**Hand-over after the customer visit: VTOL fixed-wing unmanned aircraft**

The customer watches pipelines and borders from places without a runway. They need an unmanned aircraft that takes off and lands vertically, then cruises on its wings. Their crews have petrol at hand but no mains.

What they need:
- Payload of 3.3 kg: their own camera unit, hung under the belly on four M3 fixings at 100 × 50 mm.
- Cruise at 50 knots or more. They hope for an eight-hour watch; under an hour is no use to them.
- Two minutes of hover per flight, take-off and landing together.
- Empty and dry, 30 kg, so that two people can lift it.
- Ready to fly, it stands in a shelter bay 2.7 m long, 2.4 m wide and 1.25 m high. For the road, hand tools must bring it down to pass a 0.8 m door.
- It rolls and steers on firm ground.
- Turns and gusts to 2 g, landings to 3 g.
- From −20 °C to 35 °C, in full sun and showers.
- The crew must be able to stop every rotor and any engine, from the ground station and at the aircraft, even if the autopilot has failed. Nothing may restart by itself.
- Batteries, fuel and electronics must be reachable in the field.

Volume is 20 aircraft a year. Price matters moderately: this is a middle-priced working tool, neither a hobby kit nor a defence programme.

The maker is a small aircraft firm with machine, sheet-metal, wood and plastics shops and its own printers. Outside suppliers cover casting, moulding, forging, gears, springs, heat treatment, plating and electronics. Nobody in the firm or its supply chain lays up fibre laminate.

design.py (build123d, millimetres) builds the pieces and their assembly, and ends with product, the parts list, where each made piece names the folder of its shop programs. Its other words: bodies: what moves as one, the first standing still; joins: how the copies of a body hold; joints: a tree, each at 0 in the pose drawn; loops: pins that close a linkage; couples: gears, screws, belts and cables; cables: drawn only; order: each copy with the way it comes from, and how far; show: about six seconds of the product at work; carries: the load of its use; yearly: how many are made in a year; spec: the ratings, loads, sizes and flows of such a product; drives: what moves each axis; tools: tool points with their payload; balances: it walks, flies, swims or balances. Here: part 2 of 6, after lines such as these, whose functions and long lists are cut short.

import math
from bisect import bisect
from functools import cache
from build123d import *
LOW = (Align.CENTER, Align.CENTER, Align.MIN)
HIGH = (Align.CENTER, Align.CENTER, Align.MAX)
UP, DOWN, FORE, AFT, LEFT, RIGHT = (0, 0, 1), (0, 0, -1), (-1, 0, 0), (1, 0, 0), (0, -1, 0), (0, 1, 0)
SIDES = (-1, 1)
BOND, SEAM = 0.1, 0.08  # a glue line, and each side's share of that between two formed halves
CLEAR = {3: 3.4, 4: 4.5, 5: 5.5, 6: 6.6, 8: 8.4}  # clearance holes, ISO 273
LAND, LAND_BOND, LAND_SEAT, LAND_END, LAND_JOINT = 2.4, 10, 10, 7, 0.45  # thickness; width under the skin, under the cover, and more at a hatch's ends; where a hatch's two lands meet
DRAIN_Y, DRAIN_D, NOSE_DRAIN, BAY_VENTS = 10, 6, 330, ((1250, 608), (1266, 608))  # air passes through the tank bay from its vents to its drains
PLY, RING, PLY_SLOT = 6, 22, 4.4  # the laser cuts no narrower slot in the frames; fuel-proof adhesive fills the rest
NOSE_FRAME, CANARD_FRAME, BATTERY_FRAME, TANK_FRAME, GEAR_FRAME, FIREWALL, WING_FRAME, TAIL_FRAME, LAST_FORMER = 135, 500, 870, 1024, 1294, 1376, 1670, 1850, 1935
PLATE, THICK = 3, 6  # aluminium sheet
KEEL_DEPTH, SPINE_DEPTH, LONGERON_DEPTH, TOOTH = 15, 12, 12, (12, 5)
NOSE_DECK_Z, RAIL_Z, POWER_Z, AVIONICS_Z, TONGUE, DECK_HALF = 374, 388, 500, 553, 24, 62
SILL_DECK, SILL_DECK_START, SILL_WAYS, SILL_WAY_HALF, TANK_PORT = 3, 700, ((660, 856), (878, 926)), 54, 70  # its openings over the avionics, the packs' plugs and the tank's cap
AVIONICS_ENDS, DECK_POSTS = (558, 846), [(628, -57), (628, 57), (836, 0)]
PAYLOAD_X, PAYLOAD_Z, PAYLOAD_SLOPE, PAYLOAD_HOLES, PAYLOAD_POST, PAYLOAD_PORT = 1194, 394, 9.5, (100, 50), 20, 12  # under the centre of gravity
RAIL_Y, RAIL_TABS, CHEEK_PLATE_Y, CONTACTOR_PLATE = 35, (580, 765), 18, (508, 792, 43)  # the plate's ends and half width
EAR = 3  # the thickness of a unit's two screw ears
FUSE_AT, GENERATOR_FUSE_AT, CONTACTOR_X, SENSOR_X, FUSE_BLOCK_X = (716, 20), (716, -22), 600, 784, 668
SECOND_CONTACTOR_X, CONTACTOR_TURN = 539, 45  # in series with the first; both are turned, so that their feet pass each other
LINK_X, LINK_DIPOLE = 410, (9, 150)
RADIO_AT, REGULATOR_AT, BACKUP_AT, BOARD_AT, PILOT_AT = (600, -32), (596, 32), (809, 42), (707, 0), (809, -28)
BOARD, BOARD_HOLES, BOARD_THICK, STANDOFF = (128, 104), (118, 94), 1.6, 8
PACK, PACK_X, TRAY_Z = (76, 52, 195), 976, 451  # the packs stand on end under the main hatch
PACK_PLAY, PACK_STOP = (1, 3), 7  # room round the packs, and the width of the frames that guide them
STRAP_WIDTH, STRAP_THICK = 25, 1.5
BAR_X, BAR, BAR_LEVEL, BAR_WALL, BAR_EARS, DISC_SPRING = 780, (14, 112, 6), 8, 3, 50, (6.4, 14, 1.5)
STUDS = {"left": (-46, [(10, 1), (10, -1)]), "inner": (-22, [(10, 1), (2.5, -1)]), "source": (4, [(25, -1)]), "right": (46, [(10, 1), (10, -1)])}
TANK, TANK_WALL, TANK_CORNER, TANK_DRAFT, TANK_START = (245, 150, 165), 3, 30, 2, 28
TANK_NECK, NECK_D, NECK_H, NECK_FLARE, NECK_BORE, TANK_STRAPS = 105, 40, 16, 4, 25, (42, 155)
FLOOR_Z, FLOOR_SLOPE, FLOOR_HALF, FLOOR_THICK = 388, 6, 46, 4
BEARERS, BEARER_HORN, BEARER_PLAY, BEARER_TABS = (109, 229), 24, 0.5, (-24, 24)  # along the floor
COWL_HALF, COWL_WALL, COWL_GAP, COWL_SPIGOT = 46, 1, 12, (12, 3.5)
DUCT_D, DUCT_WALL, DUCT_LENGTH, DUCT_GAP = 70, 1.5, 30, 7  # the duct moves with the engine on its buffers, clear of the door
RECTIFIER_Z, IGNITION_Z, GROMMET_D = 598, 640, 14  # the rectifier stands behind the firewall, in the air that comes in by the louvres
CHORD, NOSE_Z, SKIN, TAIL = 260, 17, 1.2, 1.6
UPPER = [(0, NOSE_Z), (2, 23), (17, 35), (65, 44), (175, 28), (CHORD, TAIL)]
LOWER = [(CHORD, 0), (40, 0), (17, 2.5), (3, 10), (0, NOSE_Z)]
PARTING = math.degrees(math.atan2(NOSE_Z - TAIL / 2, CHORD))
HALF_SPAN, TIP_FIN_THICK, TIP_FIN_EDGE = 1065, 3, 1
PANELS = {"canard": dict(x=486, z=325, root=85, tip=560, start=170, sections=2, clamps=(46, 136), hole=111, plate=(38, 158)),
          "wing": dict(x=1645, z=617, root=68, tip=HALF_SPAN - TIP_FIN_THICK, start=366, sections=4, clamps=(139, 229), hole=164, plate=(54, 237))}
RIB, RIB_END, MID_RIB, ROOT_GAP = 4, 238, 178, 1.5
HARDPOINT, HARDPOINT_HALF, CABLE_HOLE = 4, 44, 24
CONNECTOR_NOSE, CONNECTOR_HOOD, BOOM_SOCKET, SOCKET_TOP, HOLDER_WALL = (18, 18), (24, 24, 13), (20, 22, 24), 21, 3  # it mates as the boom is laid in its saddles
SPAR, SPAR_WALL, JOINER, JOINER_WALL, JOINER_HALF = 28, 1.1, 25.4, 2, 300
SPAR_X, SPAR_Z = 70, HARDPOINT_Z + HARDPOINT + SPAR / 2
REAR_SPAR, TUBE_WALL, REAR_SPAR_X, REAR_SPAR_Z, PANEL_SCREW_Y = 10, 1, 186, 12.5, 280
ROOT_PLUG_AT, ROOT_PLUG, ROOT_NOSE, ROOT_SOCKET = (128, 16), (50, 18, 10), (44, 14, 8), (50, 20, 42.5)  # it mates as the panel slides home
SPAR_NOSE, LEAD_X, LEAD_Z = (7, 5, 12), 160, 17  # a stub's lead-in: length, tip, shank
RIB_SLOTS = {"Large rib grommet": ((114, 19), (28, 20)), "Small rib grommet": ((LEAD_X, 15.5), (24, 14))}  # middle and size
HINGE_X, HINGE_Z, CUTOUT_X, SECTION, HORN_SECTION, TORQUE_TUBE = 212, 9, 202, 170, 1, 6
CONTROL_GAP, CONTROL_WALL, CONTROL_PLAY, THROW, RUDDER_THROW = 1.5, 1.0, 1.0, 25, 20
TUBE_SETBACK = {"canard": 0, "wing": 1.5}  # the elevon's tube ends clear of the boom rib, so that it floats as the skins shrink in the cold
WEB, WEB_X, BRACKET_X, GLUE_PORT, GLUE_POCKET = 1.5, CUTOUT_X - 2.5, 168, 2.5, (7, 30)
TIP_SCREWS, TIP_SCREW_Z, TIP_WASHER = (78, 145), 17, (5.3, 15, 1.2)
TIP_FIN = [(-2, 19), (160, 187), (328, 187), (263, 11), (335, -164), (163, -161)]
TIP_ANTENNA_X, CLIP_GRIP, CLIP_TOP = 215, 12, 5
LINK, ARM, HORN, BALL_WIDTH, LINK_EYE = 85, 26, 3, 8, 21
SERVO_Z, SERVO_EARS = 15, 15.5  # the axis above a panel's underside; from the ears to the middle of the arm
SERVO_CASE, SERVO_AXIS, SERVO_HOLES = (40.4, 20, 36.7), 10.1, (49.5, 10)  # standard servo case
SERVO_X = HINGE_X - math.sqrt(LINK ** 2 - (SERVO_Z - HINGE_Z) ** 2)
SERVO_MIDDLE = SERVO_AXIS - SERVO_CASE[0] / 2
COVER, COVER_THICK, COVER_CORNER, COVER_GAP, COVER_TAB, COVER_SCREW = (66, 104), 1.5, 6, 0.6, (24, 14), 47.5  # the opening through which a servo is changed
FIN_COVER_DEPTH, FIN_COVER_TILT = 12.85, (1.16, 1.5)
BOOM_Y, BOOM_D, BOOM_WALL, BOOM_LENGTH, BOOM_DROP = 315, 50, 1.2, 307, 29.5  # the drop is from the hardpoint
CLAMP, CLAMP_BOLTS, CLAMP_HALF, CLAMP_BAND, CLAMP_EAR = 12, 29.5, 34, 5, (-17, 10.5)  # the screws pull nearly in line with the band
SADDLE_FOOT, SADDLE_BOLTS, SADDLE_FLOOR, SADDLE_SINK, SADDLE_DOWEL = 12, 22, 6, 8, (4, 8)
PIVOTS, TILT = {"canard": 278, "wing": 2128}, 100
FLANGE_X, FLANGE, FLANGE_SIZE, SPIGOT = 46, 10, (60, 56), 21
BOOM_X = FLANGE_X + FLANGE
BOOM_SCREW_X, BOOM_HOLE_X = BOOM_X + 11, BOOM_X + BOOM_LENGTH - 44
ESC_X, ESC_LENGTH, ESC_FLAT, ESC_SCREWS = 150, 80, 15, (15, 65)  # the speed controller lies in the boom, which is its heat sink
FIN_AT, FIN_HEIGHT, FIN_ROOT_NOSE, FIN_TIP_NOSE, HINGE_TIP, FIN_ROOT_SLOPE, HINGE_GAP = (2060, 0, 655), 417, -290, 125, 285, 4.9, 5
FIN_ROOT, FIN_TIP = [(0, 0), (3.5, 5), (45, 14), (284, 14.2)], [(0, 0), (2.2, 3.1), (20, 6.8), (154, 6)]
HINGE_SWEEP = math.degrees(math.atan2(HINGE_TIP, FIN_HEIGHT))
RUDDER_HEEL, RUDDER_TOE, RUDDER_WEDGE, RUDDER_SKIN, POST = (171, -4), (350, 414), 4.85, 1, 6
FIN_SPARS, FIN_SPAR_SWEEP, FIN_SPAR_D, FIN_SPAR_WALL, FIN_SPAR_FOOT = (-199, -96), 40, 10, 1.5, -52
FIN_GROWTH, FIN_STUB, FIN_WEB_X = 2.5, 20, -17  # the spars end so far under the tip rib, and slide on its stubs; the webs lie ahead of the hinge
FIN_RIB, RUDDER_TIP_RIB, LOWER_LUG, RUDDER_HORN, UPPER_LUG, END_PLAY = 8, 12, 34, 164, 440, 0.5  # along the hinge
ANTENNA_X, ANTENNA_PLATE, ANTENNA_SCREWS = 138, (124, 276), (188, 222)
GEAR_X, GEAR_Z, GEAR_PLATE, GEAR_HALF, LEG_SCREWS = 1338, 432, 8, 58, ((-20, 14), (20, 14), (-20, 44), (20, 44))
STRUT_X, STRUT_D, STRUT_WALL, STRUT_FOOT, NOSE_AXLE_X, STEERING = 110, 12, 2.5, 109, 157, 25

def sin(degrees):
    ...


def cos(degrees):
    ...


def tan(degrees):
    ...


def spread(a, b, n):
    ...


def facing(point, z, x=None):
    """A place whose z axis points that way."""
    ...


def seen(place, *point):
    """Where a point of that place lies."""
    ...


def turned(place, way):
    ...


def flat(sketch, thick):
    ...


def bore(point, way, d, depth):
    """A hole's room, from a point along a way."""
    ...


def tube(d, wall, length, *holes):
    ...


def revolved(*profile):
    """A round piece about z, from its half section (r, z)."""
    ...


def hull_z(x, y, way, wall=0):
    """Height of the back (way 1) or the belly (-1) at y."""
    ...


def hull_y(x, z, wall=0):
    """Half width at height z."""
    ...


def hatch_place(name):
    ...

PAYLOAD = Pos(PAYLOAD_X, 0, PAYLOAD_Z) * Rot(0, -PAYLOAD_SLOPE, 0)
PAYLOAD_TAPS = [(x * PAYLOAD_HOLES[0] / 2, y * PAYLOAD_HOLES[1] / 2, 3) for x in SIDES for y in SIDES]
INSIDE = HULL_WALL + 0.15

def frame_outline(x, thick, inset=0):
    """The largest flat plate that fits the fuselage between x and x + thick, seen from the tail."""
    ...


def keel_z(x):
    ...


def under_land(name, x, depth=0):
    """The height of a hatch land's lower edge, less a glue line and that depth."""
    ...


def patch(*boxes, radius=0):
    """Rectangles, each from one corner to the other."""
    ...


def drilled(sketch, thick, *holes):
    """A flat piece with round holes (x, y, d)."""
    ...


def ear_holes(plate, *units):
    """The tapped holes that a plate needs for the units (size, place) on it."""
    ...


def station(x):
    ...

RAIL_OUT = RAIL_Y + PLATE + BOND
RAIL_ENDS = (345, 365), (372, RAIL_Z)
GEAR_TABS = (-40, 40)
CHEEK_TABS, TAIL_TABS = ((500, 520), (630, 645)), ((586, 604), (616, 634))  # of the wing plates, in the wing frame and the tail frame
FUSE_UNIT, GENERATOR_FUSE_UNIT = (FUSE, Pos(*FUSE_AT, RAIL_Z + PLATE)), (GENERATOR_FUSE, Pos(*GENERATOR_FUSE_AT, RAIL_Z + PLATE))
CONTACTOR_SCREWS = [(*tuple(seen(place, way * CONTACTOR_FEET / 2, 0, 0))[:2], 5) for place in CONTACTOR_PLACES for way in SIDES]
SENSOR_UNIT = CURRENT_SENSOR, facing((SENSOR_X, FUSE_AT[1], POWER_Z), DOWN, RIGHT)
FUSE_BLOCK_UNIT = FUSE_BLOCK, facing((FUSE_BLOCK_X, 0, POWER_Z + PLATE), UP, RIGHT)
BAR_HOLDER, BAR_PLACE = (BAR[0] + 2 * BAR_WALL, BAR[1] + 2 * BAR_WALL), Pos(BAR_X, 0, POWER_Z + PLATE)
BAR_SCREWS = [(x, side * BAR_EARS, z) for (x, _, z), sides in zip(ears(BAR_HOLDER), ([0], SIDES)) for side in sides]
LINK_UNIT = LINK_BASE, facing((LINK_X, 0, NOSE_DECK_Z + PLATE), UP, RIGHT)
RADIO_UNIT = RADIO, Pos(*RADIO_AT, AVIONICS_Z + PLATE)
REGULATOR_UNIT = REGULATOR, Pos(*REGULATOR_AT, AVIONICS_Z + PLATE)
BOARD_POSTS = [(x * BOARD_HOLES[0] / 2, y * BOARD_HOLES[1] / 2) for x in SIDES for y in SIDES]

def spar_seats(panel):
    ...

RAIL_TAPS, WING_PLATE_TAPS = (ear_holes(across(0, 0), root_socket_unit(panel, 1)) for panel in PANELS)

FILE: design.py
def make_equipment_rail():
    square, pin = spar_seats("canard")
    start, end = CANARD_FRAME + PLY, BATTERY_FRAME
    with BuildSketch() as rail:
        with BuildLine():
            belly = Spline([(x, hull_z(x, RAIL_OUT, -1, INSIDE)) for x in spread(start, end, 7)])
            Polyline(belly @ 0, (start, RAIL_Z), (end, RAIL_Z), belly @ 1)
        make_face()
        add(patch((start - PLY, RAIL_ENDS[0][0], start, RAIL_ENDS[0][1]), (end, RAIL_ENDS[1][0], end + PLY, RAIL_ENDS[1][1])))
        add(patch(*[(x - 10, RAIL_Z, x + 10, RAIL_Z + PLATE) for x in RAIL_TABS]))
        add([square, patch((580, 358, 680, 378), (692, 338, 770, 378), (782, 345, 858, 378), radius=8)], mode=Mode.SUBTRACT)
    return drilled(rail.sketch, PLATE, pin, *RAIL_TAPS)


def make_wing_plate():
    square, pin = spar_seats("wing")
    start, end, y = WING_FRAME + PLY, TAIL_FRAME, CHEEK_PLATE_Y + PLATE
    with BuildSketch() as plate:
        with BuildLine():
            belly, back = [Spline([(x, hull_z(x, y, way, INSIDE)) for x in spread(start, end, 7)]) for way in SIDES]
            Line(belly @ 0, back @ 0)
            Line(belly @ 1, back @ 1)
        make_face()
        add(patch(*[(start - PLY, low, start, high) for low, high in CHEEK_TABS], *[(end, low, end + RIB, high) for low, high in TAIL_TABS]))
        add([square, patch((1754, 624, 1792, 654), radius=8)], mode=Mode.SUBTRACT)
        for a, b in ((1688, 1758), (1770, 1838)):
            with BuildLine():
                FilletPolyline(*[(x, hull_z(x, y, -1, INSIDE) + 13) for x in (a, b)], (b, 610), (a, 610), radius=8, close=True)
            make_face(mode=Mode.SUBTRACT)
    return drilled(plate.sketch, PLATE, pin, *WING_PLATE_TAPS)


GEAR_PLATE_TAPS = [(GEAR_X + x, side * y, 6) for x, y in LEG_SCREWS for side in SIDES]


def make_gear_plate():
    outline = patch((GEAR_FRAME + PLY, -GEAR_HALF, FIREWALL, GEAR_HALF), *[(GEAR_FRAME, y - 10, FIREWALL + PLATE, y + 10) for y in GEAR_TABS])
    return drilled(outline, GEAR_PLATE, *GEAR_PLATE_TAPS)


def servo_window(place):
    """The cut-out of a standard servo at that place in a sketch."""
    with BuildSketch() as window:
        with Locations(place * Pos(SERVO_MIDDLE, 0)):
            Rectangle(SERVO_CASE[0] + 0.6, SERVO_CASE[1] + 0.5)
    return window.sketch


def servo_holes(place):
    return [(*tuple(seen(place, SERVO_MIDDLE + x * SERVO_HOLES[0] / 2, y * SERVO_HOLES[1] / 2, 0))[:2], 3) for x in SIDES for y in SIDES]


STEERING_SERVO = Pos(STRUT_X + LINK, 0) * Rot(0, 0, 180)
NOSE_DECK_TAPS = servo_holes(STEERING_SERVO) + ear_holes(Location(), LINK_UNIT)


def make_nose_deck():
    start, end = NOSE_FRAME + THICK, CANARD_FRAME
    half = lambda x: min(hull_y(x, NOSE_DECK_Z + up, INSIDE) for up in (0, PLATE))
    with BuildSketch() as plate:
        with BuildLine():
            edges = [Spline([(x, side * half(x)) for x in spread(start, end, 9)]) for side in SIDES]
            Line(edges[0] @ 0, edges[1] @ 0)
            Line(edges[0] @ 1, edges[1] @ 1)
        make_face()
        add(patch((NOSE_FRAME, -TONGUE, end + PLY, TONGUE)))
        add(servo_window(STEERING_SERVO), mode=Mode.SUBTRACT)
        for a, b in ((242, LINK_X - 9), (LINK_X + 9, end - 9)):
            with BuildLine():
                FilletPolyline((a, 8 - half(a)), (b, 8 - half(b)), (b, half(b) - 8), (a, half(a) - 8), radius=10, close=True)
            make_face(mode=Mode.SUBTRACT)
    return drilled(plate.sketch, PLATE, *NOSE_DECK_TAPS)


CONTACTOR_TAPS = ear_holes(Location(), FUSE_UNIT, GENERATOR_FUSE_UNIT) + CONTACTOR_SCREWS


def make_contactor_plate():
    start, end, half = CONTACTOR_PLATE
    with BuildSketch() as plate:
        add(patch((start, -half, end, half), radius=5))
        add(patch(*[(x - 10 - BOND, side * (RAIL_Y - BOND), x + 10 + BOND, side * RAIL_OUT) for x in RAIL_TABS for side in SIDES]), mode=Mode.SUBTRACT)
        add(patch(*[(x - 18, -20, x + 18, 20) for x in (CONTACTOR_X, SECOND_CONTACTOR_X)], (662, 4, 770, 30), (684, -30, 748, -4), radius=8), mode=Mode.SUBTRACT)
    return drilled(plate.sketch, PLATE, *CONTACTOR_TAPS)


PACK_HALF = PACK[1] + 0.25
WELL = PACK[0] / 2 + PACK_PLAY[0], PACK_HALF + PACK_PLAY[1]  # half length and half width


def make_battery_tray():
    """The packs stand on it; their strap stays in its two slots."""
    with BuildSketch() as tray:
        add(patch((BATTERY_FRAME, -TONGUE, TANK_FRAME + PLY, TONGUE), (PACK_X - WELL[0] - PACK_STOP, -WELL[1] - PACK_STOP, TANK_FRAME, WELL[1] + PACK_STOP)))
        add(patch(*[(PACK_X - STRAP_WIDTH / 2 - 1, side * PACK_HALF, PACK_X + STRAP_WIDTH / 2 + 1, side * (PACK_HALF + PLY_SLOT)) for side in SIDES]), mode=Mode.SUBTRACT)
    return flat(tray.sketch, FLOOR_THICK)


def make_pack_stop():
    """One on the tray and one under the sill deck make a well, out of which each pack lifts straight."""
    length, wide = WELL
    with BuildSketch() as stop:
        RectangleRounded(2 * (length + PACK_STOP), 2 * (wide + PACK_STOP), 4)
        Rectangle(2 * length, 2 * wide, mode=Mode.SUBTRACT)
    return flat(stop.sketch, PLY)


SILL = hatch_place("main") * Pos(0, 0, -LAND_BOND - BOND - SILL_DECK)


def on_sill(x):
    """How far along the sill deck a station lies."""
    return seen(SILL.inverse(), x, 0, under_land("main", x, SILL_DECK)).X


def make_sill_deck():
    """Bonded to both shells under the main hatch, it holds the sills and closes the fuselage to a tube again. It grows with the skin, and roofs the tank bay."""
    half = lambda u: hull_y(*tuple(seen(SILL, u, 0, SILL_DECK))[::2], INSIDE)
    with BuildSketch() as deck:
        with BuildLine():
            edges = [Spline([(u, side * half(u)) for u in spread(on_sill(SILL_DECK_START), on_sill(GEAR_FRAME - BOND), 13)]) for side in SIDES]
            Line(edges[0] @ 0, edges[1] @ 0)
            Line(edges[0] @ 1, edges[1] @ 1)
        make_face()
        add(patch(*[(on_sill(a), -SILL_WAY_HALF, on_sill(b), SILL_WAY_HALF) for a, b in SILL_WAYS], radius=10), mode=Mode.SUBTRACT)
        with Locations((on_sill(PACK_X), 0)):
            RectangleRounded(2 * WELL[0] + 2, 2 * WELL[1] + 1, 2, mode=Mode.SUBTRACT)
    return drilled(deck.sketch, SILL_DECK, (on_sill(NECK_PLACE.position.X), 0, TANK_PORT))


POWER_TAPS = ear_holes(Location(), FUSE_BLOCK_UNIT, SENSOR_UNIT) + [(BAR_X + x, y, 3) for x, y, _ in BAR_SCREWS] + [(*at, 3) for at in DECK_POSTS]
AVIONICS_TAPS = ear_holes(Location(), RADIO_UNIT, REGULATOR_UNIT) + [(BOARD_AT[0] + x, y, 3) for x, y in BOARD_POSTS]


def make_power_deck():
    with BuildSketch() as deck:
        add(patch((CANARD_FRAME, -TONGUE, BATTERY_FRAME + PLY, TONGUE)))
        add(patch((DECK_POSTS[0][0] - 8, -DECK_HALF, BATTERY_FRAME, DECK_HALF), radius=6))
        add(patch((520, -14, 634, 14), (650, -44, 686, 44), (698, -52, 752, 52), *[(804, side * 10, 860, side * 52) for side in SIDES], radius=6), mode=Mode.SUBTRACT)
    return drilled(deck.sketch, PLATE, *POWER_TAPS)


def make_avionics_deck():
    """It stands on three posts, behind the equipment door."""
    with BuildSketch() as deck:
        add(patch((AVIONICS_ENDS[0], -DECK_HALF, AVIONICS_ENDS[1], DECK_HALF), radius=6))
        add(patch((656, -52, 758, 52), (570, -10, 642, 10), (578, -50, 622, -20), (576, 20, 616, 50), (784, -42, 826, -12), (778, -4, 828, 20), (784, 32, 832, 52), radius=6), mode=Mode.SUBTRACT)
    return drilled(deck.sketch, PLATE, *AVIONICS_TAPS, *[(*at, CLEAR[3]) for at in DECK_POSTS])


FLOOR = Pos(TANK_FRAME, 0, FLOOR_Z) * Rot(0, -FLOOR_SLOPE, 0)
TANK_PLACE = FLOOR * Pos(TANK_START, 0, FLOOR_THICK)
NECK_PLACE = TANK_PLACE * Pos(TANK_NECK, 0, TANK[2] + NECK_H)


def make_tank_floor():
    length = (GEAR_FRAME + PLY - TANK_FRAME) / cos(FLOOR_SLOPE)
    with BuildSketch() as floor:
        add(patch((0, -TONGUE, length, TONGUE), (PLY + 1, -FLOOR_HALF, length - PLY - 1, FLOOR_HALF)))
        add(patch(*[(a + 16, -26, b - 16, 26) for a, b in zip((PLY, *BEARERS), BEARERS)], radius=10), mode=Mode.SUBTRACT)
    return flat(floor.sketch, FLOOR_THICK)


def bearer_place(k):
    """Square to the floor, y = 0 on the floor's underside."""
    return FLOOR * station(BEARERS[k] - PLY / 2)


def bearer(k):
    """It takes the tank's weight from the floor to keel and skin; its horns hold the tank sideways."""
    place, half, r, top = bearer_place(k), TANK[1] / 2, TANK_CORNER, FLOOR_THICK + BEARER_HORN

    def level(y, surface):
        """The height at which it meets a surface (x, y) on both its faces."""
        height = 0
        for _ in range(5):
            height += max(surface(p.X, y) - p.Z for p in (seen(place, y, height, face) for face in (0, PLY)))
        return height
    belly = lambda y: level(y, lambda x, y: hull_z(x, y, -1, INSIDE))
    reach = max(y for y in range(FLOOR_HALF, round(half) + 9) if belly(y) < top)
    with BuildSketch() as sketch:
        with BuildLine():
            edge = Spline([(y, belly(y)) for y in spread(0, reach, 12)])
            Polyline(edge @ 1, (reach, top), (0, top), edge @ 0)
        make_face()
        with Locations((0, FLOOR_THICK + (half - r) * tan(TANK_DRAFT) + r)):
            SlotCenterToCenter(2 * (half - r), 2 * (r + BEARER_PLAY), mode=Mode.SUBTRACT)
        add(patch((0, 0, FLOOR_HALF + BOND, top), (0, -60, PLY / 2 + BOND, level(0, lambda x, y: keel_z(x) + KEEL_DEPTH + BOND))), mode=Mode.SUBTRACT)
        with Locations((DRAIN_Y, belly(DRAIN_Y))):
            Circle(DRAIN_D / 2 + 1, mode=Mode.SUBTRACT)  # spilt fuel runs on to the drain
        sill = level(0, lambda x, y: PAYLOAD_Z - 0.5 + (x - PAYLOAD_X) * tan(PAYLOAD_SLOPE))
        add(patch((BEARER_TABS[1] - 7 - BOND, sill, BEARER_TABS[1] + 7 + BOND, sill + PLY_SLOT)), mode=Mode.SUBTRACT)
        mirror(about=Plane.YZ)
    return flat(sketch.sketch, PLY)


def make_middle_bearer():
    return bearer(0)


def make_rear_bearer():
    return bearer(1)


def make_payload_plate():
    """Its tabs lie in two bearers. The payload hangs on four posts that end flush with the belly."""
    front, rear = (PAYLOAD.inverse() * bearer_place(k) for k in (0, 1))
    start, end, half = seen(front, 0, 0, PLY).X + 0.2, seen(rear, 0, 0, 0).X - 1, PAYLOAD_HOLES[1] / 2 + 8
    with BuildSketch() as plate:
        add(patch((start, -half, end, half), *[(start - PLY - 1, y - 7, end + PLY + 1, y + 7) for y in BEARER_TABS]))
        add(patch((start + 14, 16 - half, end - 14, half - 16), radius=8), mode=Mode.SUBTRACT)
    return drilled(plate.sketch, PLATE, *PAYLOAD_TAPS)


def tank_body(wall=0):
    """The tank that far inside its skin; the mould parts at y = 0."""
    length, width, height = TANK
    with BuildPart() as body:
        with BuildSketch(Plane.XZ):
            with Locations((length / 2, height / 2)):
                RectangleRounded(length - 2 * wall, height - 2 * wall, TANK_CORNER + 4 - wall)
        extrude(amount=width / 2 - wall, taper=TANK_DRAFT)
        fillet(body.faces().sort_by(Axis.Y)[0].edges(), TANK_CORNER - wall)
        mirror(about=Plane.XZ)
        r, flare, top = NECK_D / 2 - wall, NECK_FLARE - wall * tan(22.5), NECK_H - wall
        add(Pos(TANK_NECK, 0, height) * revolved((0, flare - 12), (r + 12, flare - 12), (r, flare), (r, top), (0, top)))
        fillet(body.faces().sort_by(Axis.Z)[-1].edges(), 6 - wall)
    return body.part


NECK_HOLE = (TANK_NECK, 0, TANK[2] + NECK_H), DOWN, NECK_BORE, 8


def make_fuel_tank():
    with BuildPart() as tank:
        add(tank_body())
        add(tank_body(TANK_WALL), mode=Mode.SUBTRACT)
        add(bore(*NECK_HOLE), mode=Mode.SUBTRACT)
    return tank.part


DUCT_HOLES = [((0, way * DUCT_D / 2, COWL_SPIGOT[0] / 2), (0, -way, 0), CLEAR[3], 3) for way in SIDES]


def make_cooling_duct():
    """It takes the hot air from the cowl's spigot out through the door, which it doesn't touch."""
    return tube(DUCT_D, DUCT_WALL, DUCT_LENGTH, *DUCT_HOLES)


BAR_TAPS = [(0, y, 6) for y, _ in STUDS.values()]


def make_bus_bar():
    return drilled(patch((-BAR[0] / 2, -BAR[1] / 2, BAR[0] / 2, BAR[1] / 2), radius=2), BAR[2], *BAR_TAPS)


def make_bar_holder():
    """The bar's ends lie in pockets, which take the torque of its nuts."""
    length, wide = BAR_HOLDER
    with BuildPart() as holder:
        lugs = [(0, y - 7, x + math.copysign(5, x), y + 7) for x, y, _ in BAR_SCREWS]
        extrude(patch((-length / 2, -wide / 2, length / 2, wide / 2), *lugs, radius=3), EAR, dir=UP)
        extrude(patch(*[(-length / 2, side * (BAR[1] / 2 - 4), length / 2, side * wide / 2) for side in SIDES], radius=3), BAR_LEVEL + BAR[2], dir=UP)
        with Locations((0, 0, BAR_LEVEL)):
            Box(BAR[0] + 0.6, BAR[1] + 0.6, BAR[2], align=LOW, mode=Mode.SUBTRACT)
        with Locations(*BAR_SCREWS):
            Hole(CLEAR[3] / 2, EAR)
        add([bore((x, y, 0), UP, d + 2, 1) for x, y, d in ear_holes(BAR_PLACE, SENSOR_UNIT)], mode=Mode.SUBTRACT)  # room for the tips of the current sensor's screws
    return holder.part


def make_servo_board():
    return drilled(patch((-BOARD[0] / 2, -BOARD[1] / 2, BOARD[0] / 2, BOARD[1] / 2)), BOARD_THICK, *[(*at, 3.2) for at in BOARD_POSTS])


# ---------------------------------------------------------------- wing and canard

def arc_chain(points, heading, inset=0):
    """Tangent arcs through points from a heading, moved to their right by inset."""
    nodes, way = [], heading
    for a, b in zip(points, [*points[1:], None]):
        nodes.append((Vector(a[0] + inset * sin(way), a[1] - inset * cos(way)), Vector(cos(way), sin(way))))
        if b:
            way = 2 * math.degrees(math.atan2(b[1] - a[1], b[0] - a[0])) - way
    return [Edge.make_line(a, b) if abs(t.cross(b - a).Z) < 1e-6 else Edge.make_tangent_arc(a, t, b) for (a, t), (b, _) in zip(nodes, nodes[1:])]


def closed(*chains):
    """The outline of chains of edges, each joined to the next by a line."""
    edges = []
    for chain, after in zip(chains, [*chains[1:], chains[0]]):
        edges += chain
        if ((chain[-1] @ 1) - (after[0] @ 0)).length > 1e-6:
            edges.append(Edge.make_line(chain[-1] @ 1, after[0] @ 0))
    return Wire(edges)


def backward(chain):
    return [edge.reversed() for edge in chain[::-1]]


def foil(way, inset=0):
    """The upper (1) or lower (-1) surface from nose to tail."""
    return arc_chain(UPPER, 90, inset) if way > 0 else backward(arc_chain(LOWER, 180, inset))


SKIN_PLACE = Pos(0, 0, NOSE_Z) * Rot(0, PARTING, 0)  # a skin's coordinates lie on its mould's parting
SKIN_PLANE = Plane(SKIN_PLACE.inverse() * Plane.XZ.location)


def skin_x(x, z=0):
    return seen(SKIN_PLACE.inverse(), x, 0, z).X


def hinge_y(panel, k):
    """Where a control surface's sections meet."""
    return PANELS[panel]["start"] + SECTION * k


def control_end(panel):
    return hinge_y(panel, PANELS[panel]["sections"])


def tube_start(panel):
    """The inner end of a control surface's torque tube."""
    return hinge_y(panel, 0) - RIB + TUBE_SETBACK[panel]


def horn_y(panel):
    return hinge_y(panel, HORN_SECTION + 0.5)


def saddle_bolts(panel):
    return [(x, BOOM_Y + way * SADDLE_BOLTS) for x in PANELS[panel]["clamps"] for way in SIDES]


def skin_root(panel, way):
    """The edge of a skin where it meets the fuselage, from above."""
    p, line = PANELS[panel], Wire(foil(way))
    points = [line @ t for t in (0, 0.04, 0.1, 0.2, 0.35, 0.5, 0.65, 0.8, 0.9, 1)]
    return [(skin_x(q.X, q.Y), max(28, *(hull_y(p["x"] + q.X, p["z"] + q.Y - way * up) for up in (-1, SKIN + 2))) + ROOT_GAP) for q in points]


def skin_trim(panel, way, side):
    """What the router takes from a formed skin, from above."""
    p, root = PANELS[panel], skin_root(panel, way)
    edge = [(x, side * y) for x, y in [(-6, root[0][1] + 4 * (way < 0)), *root[1:-1], (root[-1][0] + 6, root[-1][1])]]
    with BuildSketch() as trim:
        with BuildLine():
            Spline(edge)
            Polyline(edge[0], (edge[0][0], 0), (edge[-1][0], 0), edge[-1])
        make_face()
        add(patch((skin_x(CUTOUT_X, HINGE_Z), side * (p["start"] - CONTROL_GAP), CHORD + 20, side * (control_end(panel) + CONTROL_GAP)), radius=4.5))
        if way < 0:
            with Locations((skin_x(SERVO_X + SERVO_MIDDLE), side * horn_y(panel))):
                RectangleRounded(*COVER, COVER_CORNER)
            with Locations((skin_x(p["hole"]), side * BOOM_Y)):
                Circle(CABLE_HOLE / 2 + 2)
            with Locations(*[(skin_x(x), side * BOOM_Y) for x in p["clamps"]]):
                RectangleRounded(CLAMP + 5, 2 * CLAMP_HALF + 3, 4.2)  # the saddles bear on the hardpoint
    return trim.sketch


def skin_holes(panel, way, side):
    """Drilled holes (x, y, d): for the head of the panel's screw below, for the antenna's lead above."""
    if way < 0:
        return [(skin_x(SPAR_X), side * PANEL_SCREW_Y, 12)]
    return [(skin_x(LEAD_X, 30), side * (PANELS[panel]["tip"] - THICK - 4), 6)] if panel == "wing" else []


def panel_skin(panel, way, side):
    section = Face(closed(foil(way), backward(foil(way, SKIN))))
    with BuildPart() as skin:
        extrude(SKIN_PLANE * section, PANELS[panel]["tip"] - BOND, dir=(0, side, 0))
        split(bisect_by=Plane.XY.offset(way * SEAM), keep=Keep.TOP if way > 0 else Keep.BOTTOM)  # the land on which the two are bonded
        extrude(skin_trim(panel, way, side), 50, both=True, mode=Mode.SUBTRACT)
        for x, y, d in skin_holes(panel, way, side):
            add(bore((x, y, -50), UP, d, 100), mode=Mode.SUBTRACT)
    return skin.part


def make_left_wing_top():
    return panel_skin("wing", 1, -1)


def make_right_wing_top():
    return panel_skin("wing", 1, 1)


def make_left_wing_bottom():
    return panel_skin("wing", -1, -1)


def make_right_wing_bottom():
    return panel_skin("wing", -1, 1)


def make_left_canard_top():
    return panel_skin("canard", 1, -1)


def make_right_canard_top():
    return panel_skin("canard", 1, 1)


def make_left_canard_bottom():
    return panel_skin("canard", -1, -1)


def make_right_canard_bottom():
    return panel_skin("canard", -1, 1)


def rib_outline(end, inset=SKIN + BOND):
    """The section inside the skins, from the nose to end."""
    def cut(chain):
        last = chain[-1]
        share = min(spread(0, 1, 400), key=lambda t: abs((last @ t).X - end))
        return [*chain[:-1], Edge.make_line(last @ 0, last @ share) if last.geom_type == GeomType.LINE else Edge.make_three_point_arc(last @ 0, last @ (share / 2), last @ share)]
    upper, lower = cut(foil(1, inset)), cut(foil(-1, inset))
    with BuildSketch() as outline:
        add(Face(closed(upper[1:], backward(lower[1:]), [Edge.make_three_point_arc(lower[1] @ 0, (inset, NOSE_Z), upper[1] @ 0)])))
    return outline.sketch


def rib(end=RIB_END, window=True):
    """A rib on both spars, with its windows."""
    with BuildSketch() as sketch:
        add(rib_outline(end))
        with Locations((SPAR_X, SPAR_Z)):
            Rectangle(SPAR + 2 * BOND, SPAR + 2 * BOND, mode=Mode.SUBTRACT)
        with Locations((REAR_SPAR_X, REAR_SPAR_Z)):
            Circle(REAR_SPAR / 2 + BOND, mode=Mode.SUBTRACT)
        with Locations((32, 20)):
            SlotOverall(30, 20, mode=Mode.SUBTRACT)
        if window:
            with BuildLine():
                FilletPolyline((94, 7), (174, 7), (174, 21), (94, 34), radius=5, close=True)
            make_face(mode=Mode.SUBTRACT)
    return sketch.sketch


def make_root_rib():
    with BuildSketch() as sketch:
        add(rib(window=False))
        with Locations(ROOT_PLUG_AT):
            RectangleRounded(ROOT_PLUG[0] + 2 * BOND, ROOT_PLUG[1] + 2 * BOND, 3, mode=Mode.SUBTRACT)
    return flat(sketch.sketch, RIB)


def make_rib():
    return flat(rib(), RIB)


def boom_rib(end):
    """It takes the boom's moment to both spars, so it has two slots for leads in place of the window."""
    with BuildSketch() as sketch:
        add(rib(end, window=False))
        for middle, size in RIB_SLOTS.values():
            with Locations(middle):
                SlotOverall(*size, mode=Mode.SUBTRACT)
    return flat(sketch.sketch, PLATE)


def make_boom_rib():
    return boom_rib(RIB_END)


def make_canard_boom_rib():
    return boom_rib(CUTOUT_X - 3)


def hinge_lug(outline):
    with BuildSketch() as sketch:
        add(outline)
        with Locations((HINGE_X - 5, HINGE_Z)):
            SlotCenterToCenter(10, 13)
    return drilled(sketch.sketch, RIB, (HINGE_X, HINGE_Z, TORQUE_TUBE + 0.3))


def make_hinge_rib():
    return hinge_lug(rib(CUTOUT_X - 2))


def make_hinge_bracket():
    """The elevator's middle hinge lies behind the hardpoint, so it stands on the rear spar alone."""
    return hinge_lug(rib(CUTOUT_X - 2, window=False) - patch((0, 0, BRACKET_X, 50)))


def make_hinge_web():
    """It closes the section between two hinge ribs, and holds the skins' rear edges."""
    half, top = (SECTION - RIB) / 2 - BOND, max(v.Y for v in rib_outline(WEB_X + WEB).vertices() if v.X > WEB_X)
    return flat(patch((-half, SKIN + BOND, half, top)), WEB)


SERVO_RIB_TAPS = servo_holes(Pos(SERVO_X, SERVO_Z))
TIP_RIB_TAPS = [(x, TIP_SCREW_Z, 5) for x in TIP_SCREWS]


def make_servo_rib():
    with BuildSketch() as sketch:
        add(rib(CUTOUT_X - 3, window=False))
        add(servo_window(Pos(SERVO_X, SERVO_Z)), mode=Mode.SUBTRACT)
    return drilled(sketch.sketch, PLATE, (LEAD_X, LEAD_Z, GROMMET_D), *SERVO_RIB_TAPS)


def make_servo_cover():
    """The servo's arm swings in its slot."""
    with BuildSketch() as cover:
        RectangleRounded(COVER[0] - 2 * COVER_GAP, COVER[1] - 2 * COVER_GAP, COVER_CORNER)
        with Locations((-SERVO_MIDDLE, 0)):
            SlotOverall(32, 10, mode=Mode.SUBTRACT)
    return drilled(cover.sketch, COVER_THICK, *[(0, way * COVER_SCREW, CLEAR[3]) for way in SIDES])


COVER_TAP = 0, 0, 3


def make_cover_tab():
    """About its screw; the far end is bonded under the skin."""
    return drilled(patch((-COVER_TAB[0] / 2, -3.5, COVER_TAB[0] / 2, COVER_TAB[1] - 3.5), radius=1), PLATE, COVER_TAP)


def make_canard_tip():
    return flat(rib_outline(CHORD - 10), RIB)


def make_wing_tip_rib():
    windows = [(17, 9), (69, 7), (69, 36), (36, 34), (17, 26)], [(87, 7), (136, 7), (136, 29), (87, 35)], [(154, 7), (198, 7), (198, 14), (154, 25)]
    with BuildSketch() as sketch:
        add(rib_outline(RIB_END))
        for corners in windows:
            with BuildLine():
                FilletPolyline(*corners, radius=3, close=True)
            make_face(mode=Mode.SUBTRACT)
    return drilled(sketch.sketch, THICK, *TIP_RIB_TAPS)


def hardpoint_taps(panel):
    return [(x, y - BOOM_Y, 4) for x, y in saddle_bolts(panel)]


def hardpoint(panel):
    (start, end), hole = PANELS[panel]["plate"], PANELS[panel]["hole"]
    windows = [(56, -27, 122, 27), (184, -30, 218, 30)] if panel == "wing" else [(56, -24, 92, 24)]
    with BuildSketch() as plate:
        add(patch((start, -HARDPOINT_HALF, end, HARDPOINT_HALF)))
        add(patch(*[(max(x0, start + 10), y0, x1, y1) for x0, y0, x1, y1 in windows], radius=6), mode=Mode.SUBTRACT)
    screws = [(SPAR_X, way * (BOOM_Y - PANEL_SCREW_Y), CLEAR[5]) for way in SIDES]
    return drilled(plate.sketch, HARDPOINT, (hole, 0, CABLE_HOLE), *screws, *hardpoint_taps(panel))


def make_canard_hardpoint():
    return hardpoint("canard")


def make_wing_hardpoint():
    return hardpoint("wing")


def square_tube(size, wall, length, *holes):
    with BuildPart() as stock:
        with BuildSketch():
            Rectangle(size, size)
            Rectangle(size - 2 * wall, size - 2 * wall, mode=Mode.SUBTRACT)
        extrude(amount=length)
        for hole in holes:
            add(bore(*hole), mode=Mode.SUBTRACT)
    return stock.part


def spar_start(panel):
    return PANELS[panel]["root"] - RIB / 2


def spar_length(panel):
    return control_end(panel) + RIB - spar_start(panel)


def spar_hole(panel):
    return (SPAR / 2, 0, PANEL_SCREW_Y - spar_start(panel)), FORE, CLEAR[5], SPAR_WALL + 2


def make_wing_spar():
    return square_tube(SPAR, SPAR_WALL, spar_length("wing"), spar_hole("wing"))


def make_canard_spar():
    return square_tube(SPAR, SPAR_WALL, spar_length("canard"), spar_hole("canard"))


JOINER_TAPS = [((JOINER / 2, 0, JOINER_HALF + way * PANEL_SCREW_Y), FORE, 5, JOINER) for way in SIDES]  # through both walls
REAR_SPAR_START = {"canard": RAIL_Y - 1, "wing": CHEEK_PLATE_Y - 1}  # its stub locates the panel in the fuselage


def make_joiner():
    return square_tube(JOINER, JOINER_WALL, 2 * JOINER_HALF, *JOINER_TAPS)


def make_wing_rear_spar():
    return tube(REAR_SPAR, TUBE_WALL, control_end("wing") + RIB - REAR_SPAR_START["wing"])


def make_canard_rear_spar():
    return tube(REAR_SPAR, TUBE_WALL, control_end("canard") + RIB - REAR_SPAR_START["canard"])


def make_spar_nose():
    """It leads a rear spar's stub into its hole."""
    length, tip, shank = SPAR_NOSE
    r = REAR_SPAR / 2 - TUBE_WALL - BOND
    return revolved((0, -length), (tip / 2 - 1, -length), (tip / 2, 0.5 - length), (REAR_SPAR / 2, 0), (r, 0), (r, shank - 1), (r - 1, shank), (0, shank))


def make_elevon_tube():
    return tube(TORQUE_TUBE, TUBE_WALL, control_end("wing") + RIB - tube_start("wing"))

def make_elevator_tube():
    return tube(TORQUE_TUBE, TUBE_WALL, control_end("canard") + RIB - tube_start("canard"))


def control_outline(inset=0):
    """A control surface's section about its hinge."""
    r, tail = HINGE_Z - inset, CHORD - HINGE_X - 8 * inset
    with BuildSketch() as outline:
        with BuildLine():
            nose = ThreePointArc((0, -r), (-r, 0), (r * sin(18), r * cos(18)))
            Polyline(nose @ 1, (tail, TAIL - HINGE_Z + 1.6 * inset), (tail, -r), nose @ 0)
        make_face()
    return outline.sketch


def make_control_section():
    """The torque tube goes in dry. Adhesive is then injected from below into two pockets, well away from the hinges."""
    notch, ports = RIB / 2 + CONTROL_PLAY, [side * SECTION / 4 for side in SIDES]
    with BuildPart() as section:
        extrude(Plane.XZ * control_outline(), SECTION / 2, both=True)
        for side in SIDES:  # two cells, open at the ends
            extrude(Plane.XZ.offset(side * 5) * control_outline(CONTROL_WALL), SECTION / 2, dir=(0, -side, 0), mode=Mode.SUBTRACT)
        add(bore((0, -SECTION / 2, 0), RIGHT, TORQUE_TUBE + 3, SECTION))
        with Locations((0, 0, 0)):
            Box(2 * HINGE_Z - 1, SECTION, 1.2)
        add([bore((0, y, CONTROL_WALL / 2 - HINGE_Z), UP, GLUE_PORT + 2, HINGE_Z / 2 + 1) for y in ports])
        add(bore((0, -SECTION / 2, 0), RIGHT, TORQUE_TUBE + 0.2, SECTION), mode=Mode.SUBTRACT)
        for y in ports:
            add([bore((0, y - GLUE_POCKET[1] / 2, 0), RIGHT, *GLUE_POCKET), bore((0, y, 0), DOWN, GLUE_PORT, HINGE_Z + 1)], mode=Mode.SUBTRACT)
        with Locations(*[(0, side * SECTION / 2, 0) for side in SIDES]):
            Box(28, 2 * notch, 30, mode=Mode.SUBTRACT)  # for the hinge ribs
        extrude(Plane.XZ * patch((-6.2, -12, 6.2, 6.2), (0, -12, 17.2, 1.2)), HORN / 2 + BOND, both=True, mode=Mode.SUBTRACT)  # for the horn
    return section.part


LINK_TAP = 0, -ARM, 3


def make_horn():
    with BuildSketch() as horn:
        with Locations((0, -ARM / 2)):
            SlotCenterToCenter(ARM, 9, rotation=90)
        Circle(6)
        add(patch((0, -4, 17, 1)))
    return drilled(horn.sketch, HORN, (0, 0, TORQUE_TUBE + 0.1), LINK_TAP)


def tip_fin_outline():
    with BuildSketch() as outline:
        with BuildLine():
            FilletPolyline(*TIP_FIN, radius=4.5, close=True)
        make_face()
    return outline.sketch


def make_tip_fin():
    with BuildPart() as fin:
        extrude(tip_fin_outline(), TIP_FIN_THICK, dir=UP)
        fillet(fin.edges().filter_by(Plane.XY), TIP_FIN_EDGE)
        with Locations(*[(x, z, TIP_FIN_THICK) for x, z, _ in TIP_RIB_TAPS]):
            Hole(CLEAR[5] / 2)
    return fin.part


def make_antenna_clip():
    with BuildPart() as clip:
        Box(26, TIP_FIN_THICK + 4, CLIP_GRIP, align=HIGH)
        fillet(clip.edges().filter_by(Axis.Z), 1.5)
        Box(26, TIP_FIN_THICK + 2 * BOND, CLIP_GRIP, align=HIGH, mode=Mode.SUBTRACT)
        Cone(10, 14, CLIP_TOP, align=LOW)
    return clip.part


# ---------------------------------------------------------------- fin and rudder

FIN = Pos(*FIN_AT)
HINGE = facing((0, 0, 0), LEFT, (cos(HINGE_SWEEP), 0, -sin(HINGE_SWEEP)))  # x aft, y up the hinge line
HINGE_WAY = turned(HINGE, RIGHT)
SPAR_WAY = Vector(sin(FIN_SPAR_SWEEP), 0, cos(FIN_SPAR_SWEEP))
FIN_FOOT = Plane(Rot(0, FIN_ROOT_SLOPE, 0))
RUDDER_RAKE = math.degrees(math.atan2(RUDDER_TOE[0] - RUDDER_HEEL[0], RUDDER_TOE[1] - RUDDER_HEEL[1]))
TRAILING = facing((RUDDER_HEEL[0], 0, RUDDER_HEEL[1]), LEFT, (cos(RUDDER_RAKE), 0, -sin(RUDDER_RAKE)))  # y up the trailing edge
RUDDER_LINK = HINGE * Pos(0, RUDDER_HORN, 0)
FIN_COVER = RUDDER_LINK * Pos(SERVO_MIDDLE - LINK, 0, -FIN_COVER_DEPTH) * Rot(*FIN_COVER_TILT, 0)
FIN_RIBS = LOWER_LUG, RUDDER_HORN - SERVO_EARS - FIN_RIB, UPPER_LUG  # along the hinge
FIN_SPAR_LENGTH = (FIN_HEIGHT - FIN_RIB - FIN_GROWTH - FIN_SPAR_FOOT) / SPAR_WAY.Z


def on_fin_spar(x, z):
    """The point at height z of the line that leaves the root at x."""
    return Vector(x + z * tan(FIN_SPAR_SWEEP), 0, z)


def fin_loft(section):
    """A ruled solid between the outlines that section gives for root and tip."""
    return Solid.make_loft([Pos(FIN_ROOT_NOSE, 0, 0) * section(FIN_ROOT), Pos(FIN_TIP_NOSE, 0, FIN_HEIGHT) * section(FIN_TIP)], ruled=True)


def fin_side(points, inset):
    """One side of a section, that far inside; the swept nose lies further in."""
    return arc_chain([*[(x + 0.6 * inset, y) for x, y in points[:-1]], points[-1]], 90, inset)


@cache
def fin_core():
    """The room inside the fin's skins."""
    def section(points):
        side = fin_side(points, SKIN + BOND)
        return closed(side, backward([edge.mirror(Plane.XZ) for edge in side]))
    return fin_loft(section)


def fin_slots():
    """For the servo's cover and the horn, in the right skin."""
    with BuildSketch() as slots:
        with Locations(Rot(0, 0, -HINGE_SWEEP) * Pos(0, RUDDER_HORN)):
            SlotOverall(32, 10)
            with Locations((SERVO_MIDDLE - LINK, 0)):
                RectangleRounded(*COVER, COVER_CORNER)
    return slots.sketch


def fin_skin(side):
    with BuildPart() as skin:
        half = fin_loft(lambda points: closed(fin_side(points, 0), backward(fin_side(points, SKIN))))
        add(half if side > 0 else half.mirror(Plane.XZ))
        split(bisect_by=FIN_FOOT)
        split(bisect_by=Plane.XY.offset(FIN_HEIGHT - BOND), keep=Keep.BOTTOM)
        split(bisect_by=Plane.XZ.offset(-side * SEAM), keep=Keep.BOTTOM if side > 0 else Keep.TOP)
        if side > 0:
            extrude(Plane.XZ * fin_slots(), 30, both=True, mode=Mode.SUBTRACT)
    return skin.part


def make_left_fin_skin():
    return fin_skin(-1)


def make_right_fin_skin():
    return fin_skin(1)


def slab(plane, low, high, reach=400):
    return Solid.make_box(2 * reach, 2 * reach, high - low, Plane(plane.from_local_coords((-reach, -reach, low)), plane.x_dir, plane.z_dir))


def spar_bores():
    return [bore(on_fin_spar(x, FIN_SPAR_FOOT), SPAR_WAY, FIN_SPAR_D + 0.2, FIN_SPAR_LENGTH) for x in FIN_SPARS]


def lead_bore():
    """The way of the rudder servo's lead, between the spars."""
    return bore(on_fin_spar(sum(FIN_SPARS) / 2, -20), SPAR_WAY, 12, 200)


def hinge_rib(at, reach):
    """A rib square to the hinge line, with a lug for the rudder's post."""
    plane = Plane(HINGE_WAY * at, turned(HINGE, AFT), HINGE_WAY)
    with BuildPart() as rib_:
        add(fin_core())
        add(slab(plane, 0, FIN_RIB, reach), mode=Mode.INTERSECT)
        with BuildSketch(plane):
            with Locations((-5, 0)):
                SlotCenterToCenter(10, 9.4)
        extrude(amount=FIN_RIB)
        add([bore(plane.origin, HINGE_WAY, POST + 0.3, FIN_RIB), *spar_bores()], mode=Mode.SUBTRACT)
    return rib_.part


def make_fin_lower_rib():
    with BuildPart() as rib_:
        add(hinge_rib(LOWER_LUG, 180))
        add(lead_bore(), mode=Mode.SUBTRACT)
    return rib_.part


def make_fin_upper_rib():
    return hinge_rib(UPPER_LUG, 52)


def make_fin_root_rib():
    """The only rib that is bonded to the spars. The others are bonded to the skins, grow as they do, and slide on the spars."""
    with BuildPart() as rib_:
        add(fin_core())
        add(slab(FIN_FOOT, 0, RIB), mode=Mode.INTERSECT)
        add([*spar_bores(), lead_bore()], mode=Mode.SUBTRACT)
        extrude(FIN_FOOT * patch((-250, -8, -200, 8), (-70, -9, -22, 9), radius=6), RIB, mode=Mode.SUBTRACT)
    return rib_.part


FIN_SERVO = HINGE * Pos(0, FIN_RIBS[1] + FIN_RIB, 0) * facing((-LINK, 0, 0), RIGHT, AFT)  # where the servo's ears lie
FIN_SERVO_INSERTS = [seen(FIN_SERVO, x, y, 0) for x, y, _ in servo_holes(Location())]


def make_fin_servo_rib():
    with BuildPart() as rib_:
        add(hinge_rib(FIN_RIBS[1], 180))
        extrude(FIN_SERVO * servo_window(Location()), FIN_RIB, dir=-HINGE_WAY, mode=Mode.SUBTRACT)
        add([bore(point, -HINGE_WAY, 4, FIN_RIB) for point in FIN_SERVO_INSERTS], mode=Mode.SUBTRACT)
        extrude(FIN_COVER * Pos(0, 0, BOND) * patch((-COVER[0] / 2, -COVER[1] / 2, COVER[0] / 2, COVER[1] / 2)), COVER_THICK, dir=turned(FIN_COVER, DOWN), mode=Mode.SUBTRACT)  # the cover is flat
    return rib_.part


def make_fin_tip_rib():
    """Its two stubs slide in the spars; the antenna's lead comes up through the front one."""
    stub, roots = FIN_SPAR_D - 2 * FIN_SPAR_WALL - 0.3, [on_fin_spar(x, FIN_HEIGHT - FIN_RIB / 2) for x in FIN_SPARS]
    with BuildPart() as rib_:
        add(fin_core())
        add(slab(Plane.XY, FIN_HEIGHT - FIN_RIB, FIN_HEIGHT + 1), mode=Mode.INTERSECT)
        add([bore(root, -SPAR_WAY, stub, FIN_STUB) for root in roots])
        add(bore(roots[0] + SPAR_WAY * FIN_RIB, -SPAR_WAY, 4, FIN_STUB + FIN_RIB), mode=Mode.SUBTRACT)
        add([bore((x, 0, FIN_HEIGHT), DOWN, 5, FIN_RIB) for x in ANTENNA_SCREWS], mode=Mode.SUBTRACT)
    return rib_.part


FIN_WEB = HINGE * facing((FIN_WEB_X - WEB, 0, 0), AFT, RIGHT)  # x up the hinge line


def fin_web(k):
    """It holds the skins' rear edges from one rib to the next, and makes a box of the fin."""
    half = lambda at: min(abs(fin_core().find_intersection_points(Axis(seen(FIN_WEB, at, 0, face), RIGHT))[0][0].Y) for face in (0, WEB))
    stations = spread(FIN_RIBS[k] + FIN_RIB + BOND, FIN_RIBS[k + 1] - BOND, 4)
    with BuildSketch() as web:
        Polygon(*[(at, way * half(at)) for way in SIDES for at in stations[::-way]], align=None)
    return flat(web.sketch, WEB)


def make_fin_lower_web():
    return fin_web(0)


def make_fin_upper_web():
    return fin_web(1)


def make_fin_spar():
    with BuildPart() as spar:
        add(tube(FIN_SPAR_D, FIN_SPAR_WALL, FIN_SPAR_LENGTH + FIN_SPAR_D))
        split(bisect_by=Plane(Pos(0, 0, FIN_SPAR_LENGTH) * Rot(0, -FIN_SPAR_SWEEP, 0)), keep=Keep.BOTTOM)  # mitred under the tip rib
    return spar.part


ANTENNA_TAPS = [(ANTENNA_X, 0, 5)]


def make_antenna_plate():
    with BuildSketch() as plate:
        with Locations((sum(ANTENNA_PLATE) / 2, 0)):
            SlotOverall(ANTENNA_PLATE[1] - ANTENNA_PLATE[0], 18)
        with Locations((on_fin_spar(FIN_SPARS[0], FIN_HEIGHT + THICK / 2).X, 0)):
            SlotOverall(14, 7, mode=Mode.SUBTRACT)
    return drilled(plate.sketch, THICK, *ANTENNA_TAPS, *[(x, 0, CLEAR[4]) for x in ANTENNA_SCREWS])


def rudder_corners():
    """The rudder in side view: heel and toe, and the ends of its front edge behind the post."""
    ahead = HINGE_GAP / cos(HINGE_SWEEP)
    return [(ahead, 0), RUDDER_HEEL, RUDDER_TOE, (HINGE_TIP + ahead, FIN_HEIGHT)]


def make_rudder_skin():
    corners = [seen(TRAILING.inverse(), x, 0, z) for x, z in rudder_corners()]
    with BuildSketch() as skin:
        Polygon(*[(p.X / cos(RUDDER_WEDGE), p.Y) for p in corners], align=None)
    return flat(skin.sketch, RUDDER_SKIN)


@cache
def rudder_core():
    """The room between the rudder's skins, short of the knife edge."""
    plane = Plane(TRAILING * Plane.XZ.location)
    with BuildPart() as core:
        with BuildSketch(plane):
            Polygon(*[(x, way * (-x * tan(RUDDER_WEDGE) - BOND / 2)) for x, way in ((-8, -1), (-8, 1), (-200, 1), (-200, -1))], align=None)
        extrude(amount=500, both=True)
        with BuildSketch(Plane.XZ):
            Polygon(*rudder_corners(), align=None)
        extrude(amount=30, both=True, mode=Mode.INTERSECT)
    return core.part


def rudder_rib(plane, low, high, sleeve, *cuts):
    """A rib of the rudder, with a sleeve on the post from one station of the hinge line to another."""
    root = Plane(HINGE_WAY * sleeve[0], turned(HINGE, AFT), HINGE_WAY)
    with BuildPart() as rib_:
        add(rudder_core())
        add(slab(plane, low, high), mode=Mode.INTERSECT)
        with BuildSketch(root):
            with Locations((3.5, 0)):
                SlotCenterToCenter(7, 8.4)
        extrude(amount=sleeve[1] - sleeve[0])
        add([bore(root.origin, HINGE_WAY, POST + 0.2, sleeve[1] - sleeve[0]), *cuts], mode=Mode.SUBTRACT)
    return rib_.part


POST_SPAN = 9, 500
SLEEVES = (POST_SPAN[0], LOWER_LUG - END_PLAY), (RUDDER_HORN - SERVO_EARS + END_PLAY, RUDDER_HORN + 6), (POST_SPAN[1] - 16, POST_SPAN[1])


def make_rudder_root_rib():
    return rudder_rib(Plane.XY, -5, FIN_RIB, SLEEVES[0])


def make_rudder_horn_rib():
    """The post goes in dry, and is bonded through this sleeve's port. It slides in the other two as the skins grow in the sun."""
    port = bore(HINGE_WAY * (SLEEVES[1][0] + 7), RIGHT, GLUE_PORT, POST)
    slot = Solid.make_box(24, 40, HORN + 2 * BOND, Plane(seen(RUDDER_LINK, -6.5, -HORN / 2 - BOND, 0) + Vector(0, -20, 0), turned(HINGE, AFT), HINGE_WAY))
    return rudder_rib(Plane((0, 0, 0), turned(HINGE, AFT), HINGE_WAY), RUDDER_HORN - 6, RUDDER_HORN + 6, SLEEVES[1], slot, port)


def make_rudder_tip_rib():
    return rudder_rib(Plane.XY, FIN_HEIGHT - RUDDER_TIP_RIB, FIN_HEIGHT + 1, SLEEVES[2])


RUDDER_WEB = HINGE * facing((HINGE_GAP + 1, 0, 0), AFT, RIGHT)  # x up the hinge line


def rudder_web(k):
    """It closes the rudder's front from one sleeve to the next, and makes a box of it."""
    ends = SLEEVES[k][1] + BOND, SLEEVES[k + 1][0] - BOND
    half = lambda at: -seen(TRAILING.inverse() * RUDDER_WEB, at, 0, WEB).X * tan(RUDDER_WEDGE) - BOND / 2
    with BuildSketch() as web:
        Polygon(*[(at, way * half(at)) for way in SIDES for at in ends[::-way]], align=None)
    return flat(web.sketch, WEB)


def make_rudder_lower_web():
    return rudder_web(0)


def make_rudder_upper_web():
    return rudder_web(1)


def make_rudder_post():
    return tube(POST, 0, POST_SPAN[1] - POST_SPAN[0])


def make_tail_frame():
    """The tail's liner, closed by two formers, with the fin's sockets."""
    def sections(inset, end):
        return [FIN.inverse() * station(x) * frame_outline(x, 0, inset) for x in spread(TAIL_FRAME + end, LAST_FORMER + RIB - end, 4)]
    front, rear = FIN_SPARS
    web = [on_fin_spar(x, z) for x, z in ((front, FIN_SPAR_FOOT), (rear, FIN_SPAR_FOOT), (rear, -6), (rear - 24, -6), (rear - 24, -24), (front, -24))]
    with BuildPart() as tail:
        loft(sections(0, 0))
        loft(sections(2, RIB), mode=Mode.SUBTRACT)
        for x, top in zip(FIN_SPARS, (4, -6)):
            add(bore(on_fin_spar(x, FIN_SPAR_FOOT - 3), SPAR_WAY, FIN_SPAR_D + 8, (top - FIN_SPAR_FOOT + 3) / SPAR_WAY.Z))
        with BuildSketch(Plane.XZ):
            Polygon(*[(p.X, p.Z) for p in web], align=None)
        extrude(amount=2.5, both=True)
        add([*spar_bores(), lead_bore(), bore(on_fin_spar(front, FIN_SPAR_FOOT - 5), SPAR_WAY, 6, 10)], mode=Mode.SUBTRACT)
        add([bore((TAIL_FRAME - FIN_AT[0], side * 14, -8), AFT, 7, RIB) for side in SIDES], mode=Mode.SUBTRACT)
        add(bore((TAIL_FRAME - FIN_AT[0], 0, -82), AFT, 24, RIB), mode=Mode.SUBTRACT)
        slots = [(side * (CHEEK_PLATE_Y - BOND), low - BOND, side * (CHEEK_PLATE_Y + PLATE + BOND), high + BOND) for low, high in TAIL_TABS for side in SIDES]
        extrude(FIN.inverse() * station(TAIL_FRAME) * patch(*slots), RIB, dir=AFT, mode=Mode.SUBTRACT)
    return tail.part


# ---------------------------------------------------------------- booms and tilt units

BOOM_SEAT, BOOM_SEAT_DEPTH = BOOM_D - 2 * BOOM_WALL + 0.4, SPIGOT + 2
SADDLE_X = PANELS["canard"]["x"] + PANELS["canard"]["clamps"][0] - PIVOTS["canard"]  # the saddle nearer the rotor; its dowel sets the boom's length and turn
BOOM_HOLES = [*[((0, way * BOOM_D / 2, BOOM_SCREW_X - BOOM_X), (0, -way, 0), CLEAR[4], 6) for way in SIDES], ((0, BOOM_D / 2, BOOM_HOLE_X - BOOM_X), LEFT, CABLE_HOLE, 12),
              *[((0, -BOOM_D / 2, ESC_X + x - BOOM_X), RIGHT, CLEAR[3], 6) for x in (*ESC_SCREWS, BOOM_HOLE_X - ESC_X)]]
BOOM_DOWEL = (0, BOOM_D / 2, SADDLE_X - BOOM_X), LEFT, SADDLE_DOWEL[0] + 0.03, 6


def make_boom():
    return tube(BOOM_D, BOOM_WALL, BOOM_LENGTH, ((0, 0, 0), UP, BOOM_SEAT, BOOM_SEAT_DEPTH), BOOM_DOWEL, *BOOM_HOLES)


HOLDER_R, HOLDER_FLOOR = BOOM_D / 2 - BOOM_WALL - BOND, SOCKET_TOP - BOOM_SOCKET[1] - BOND
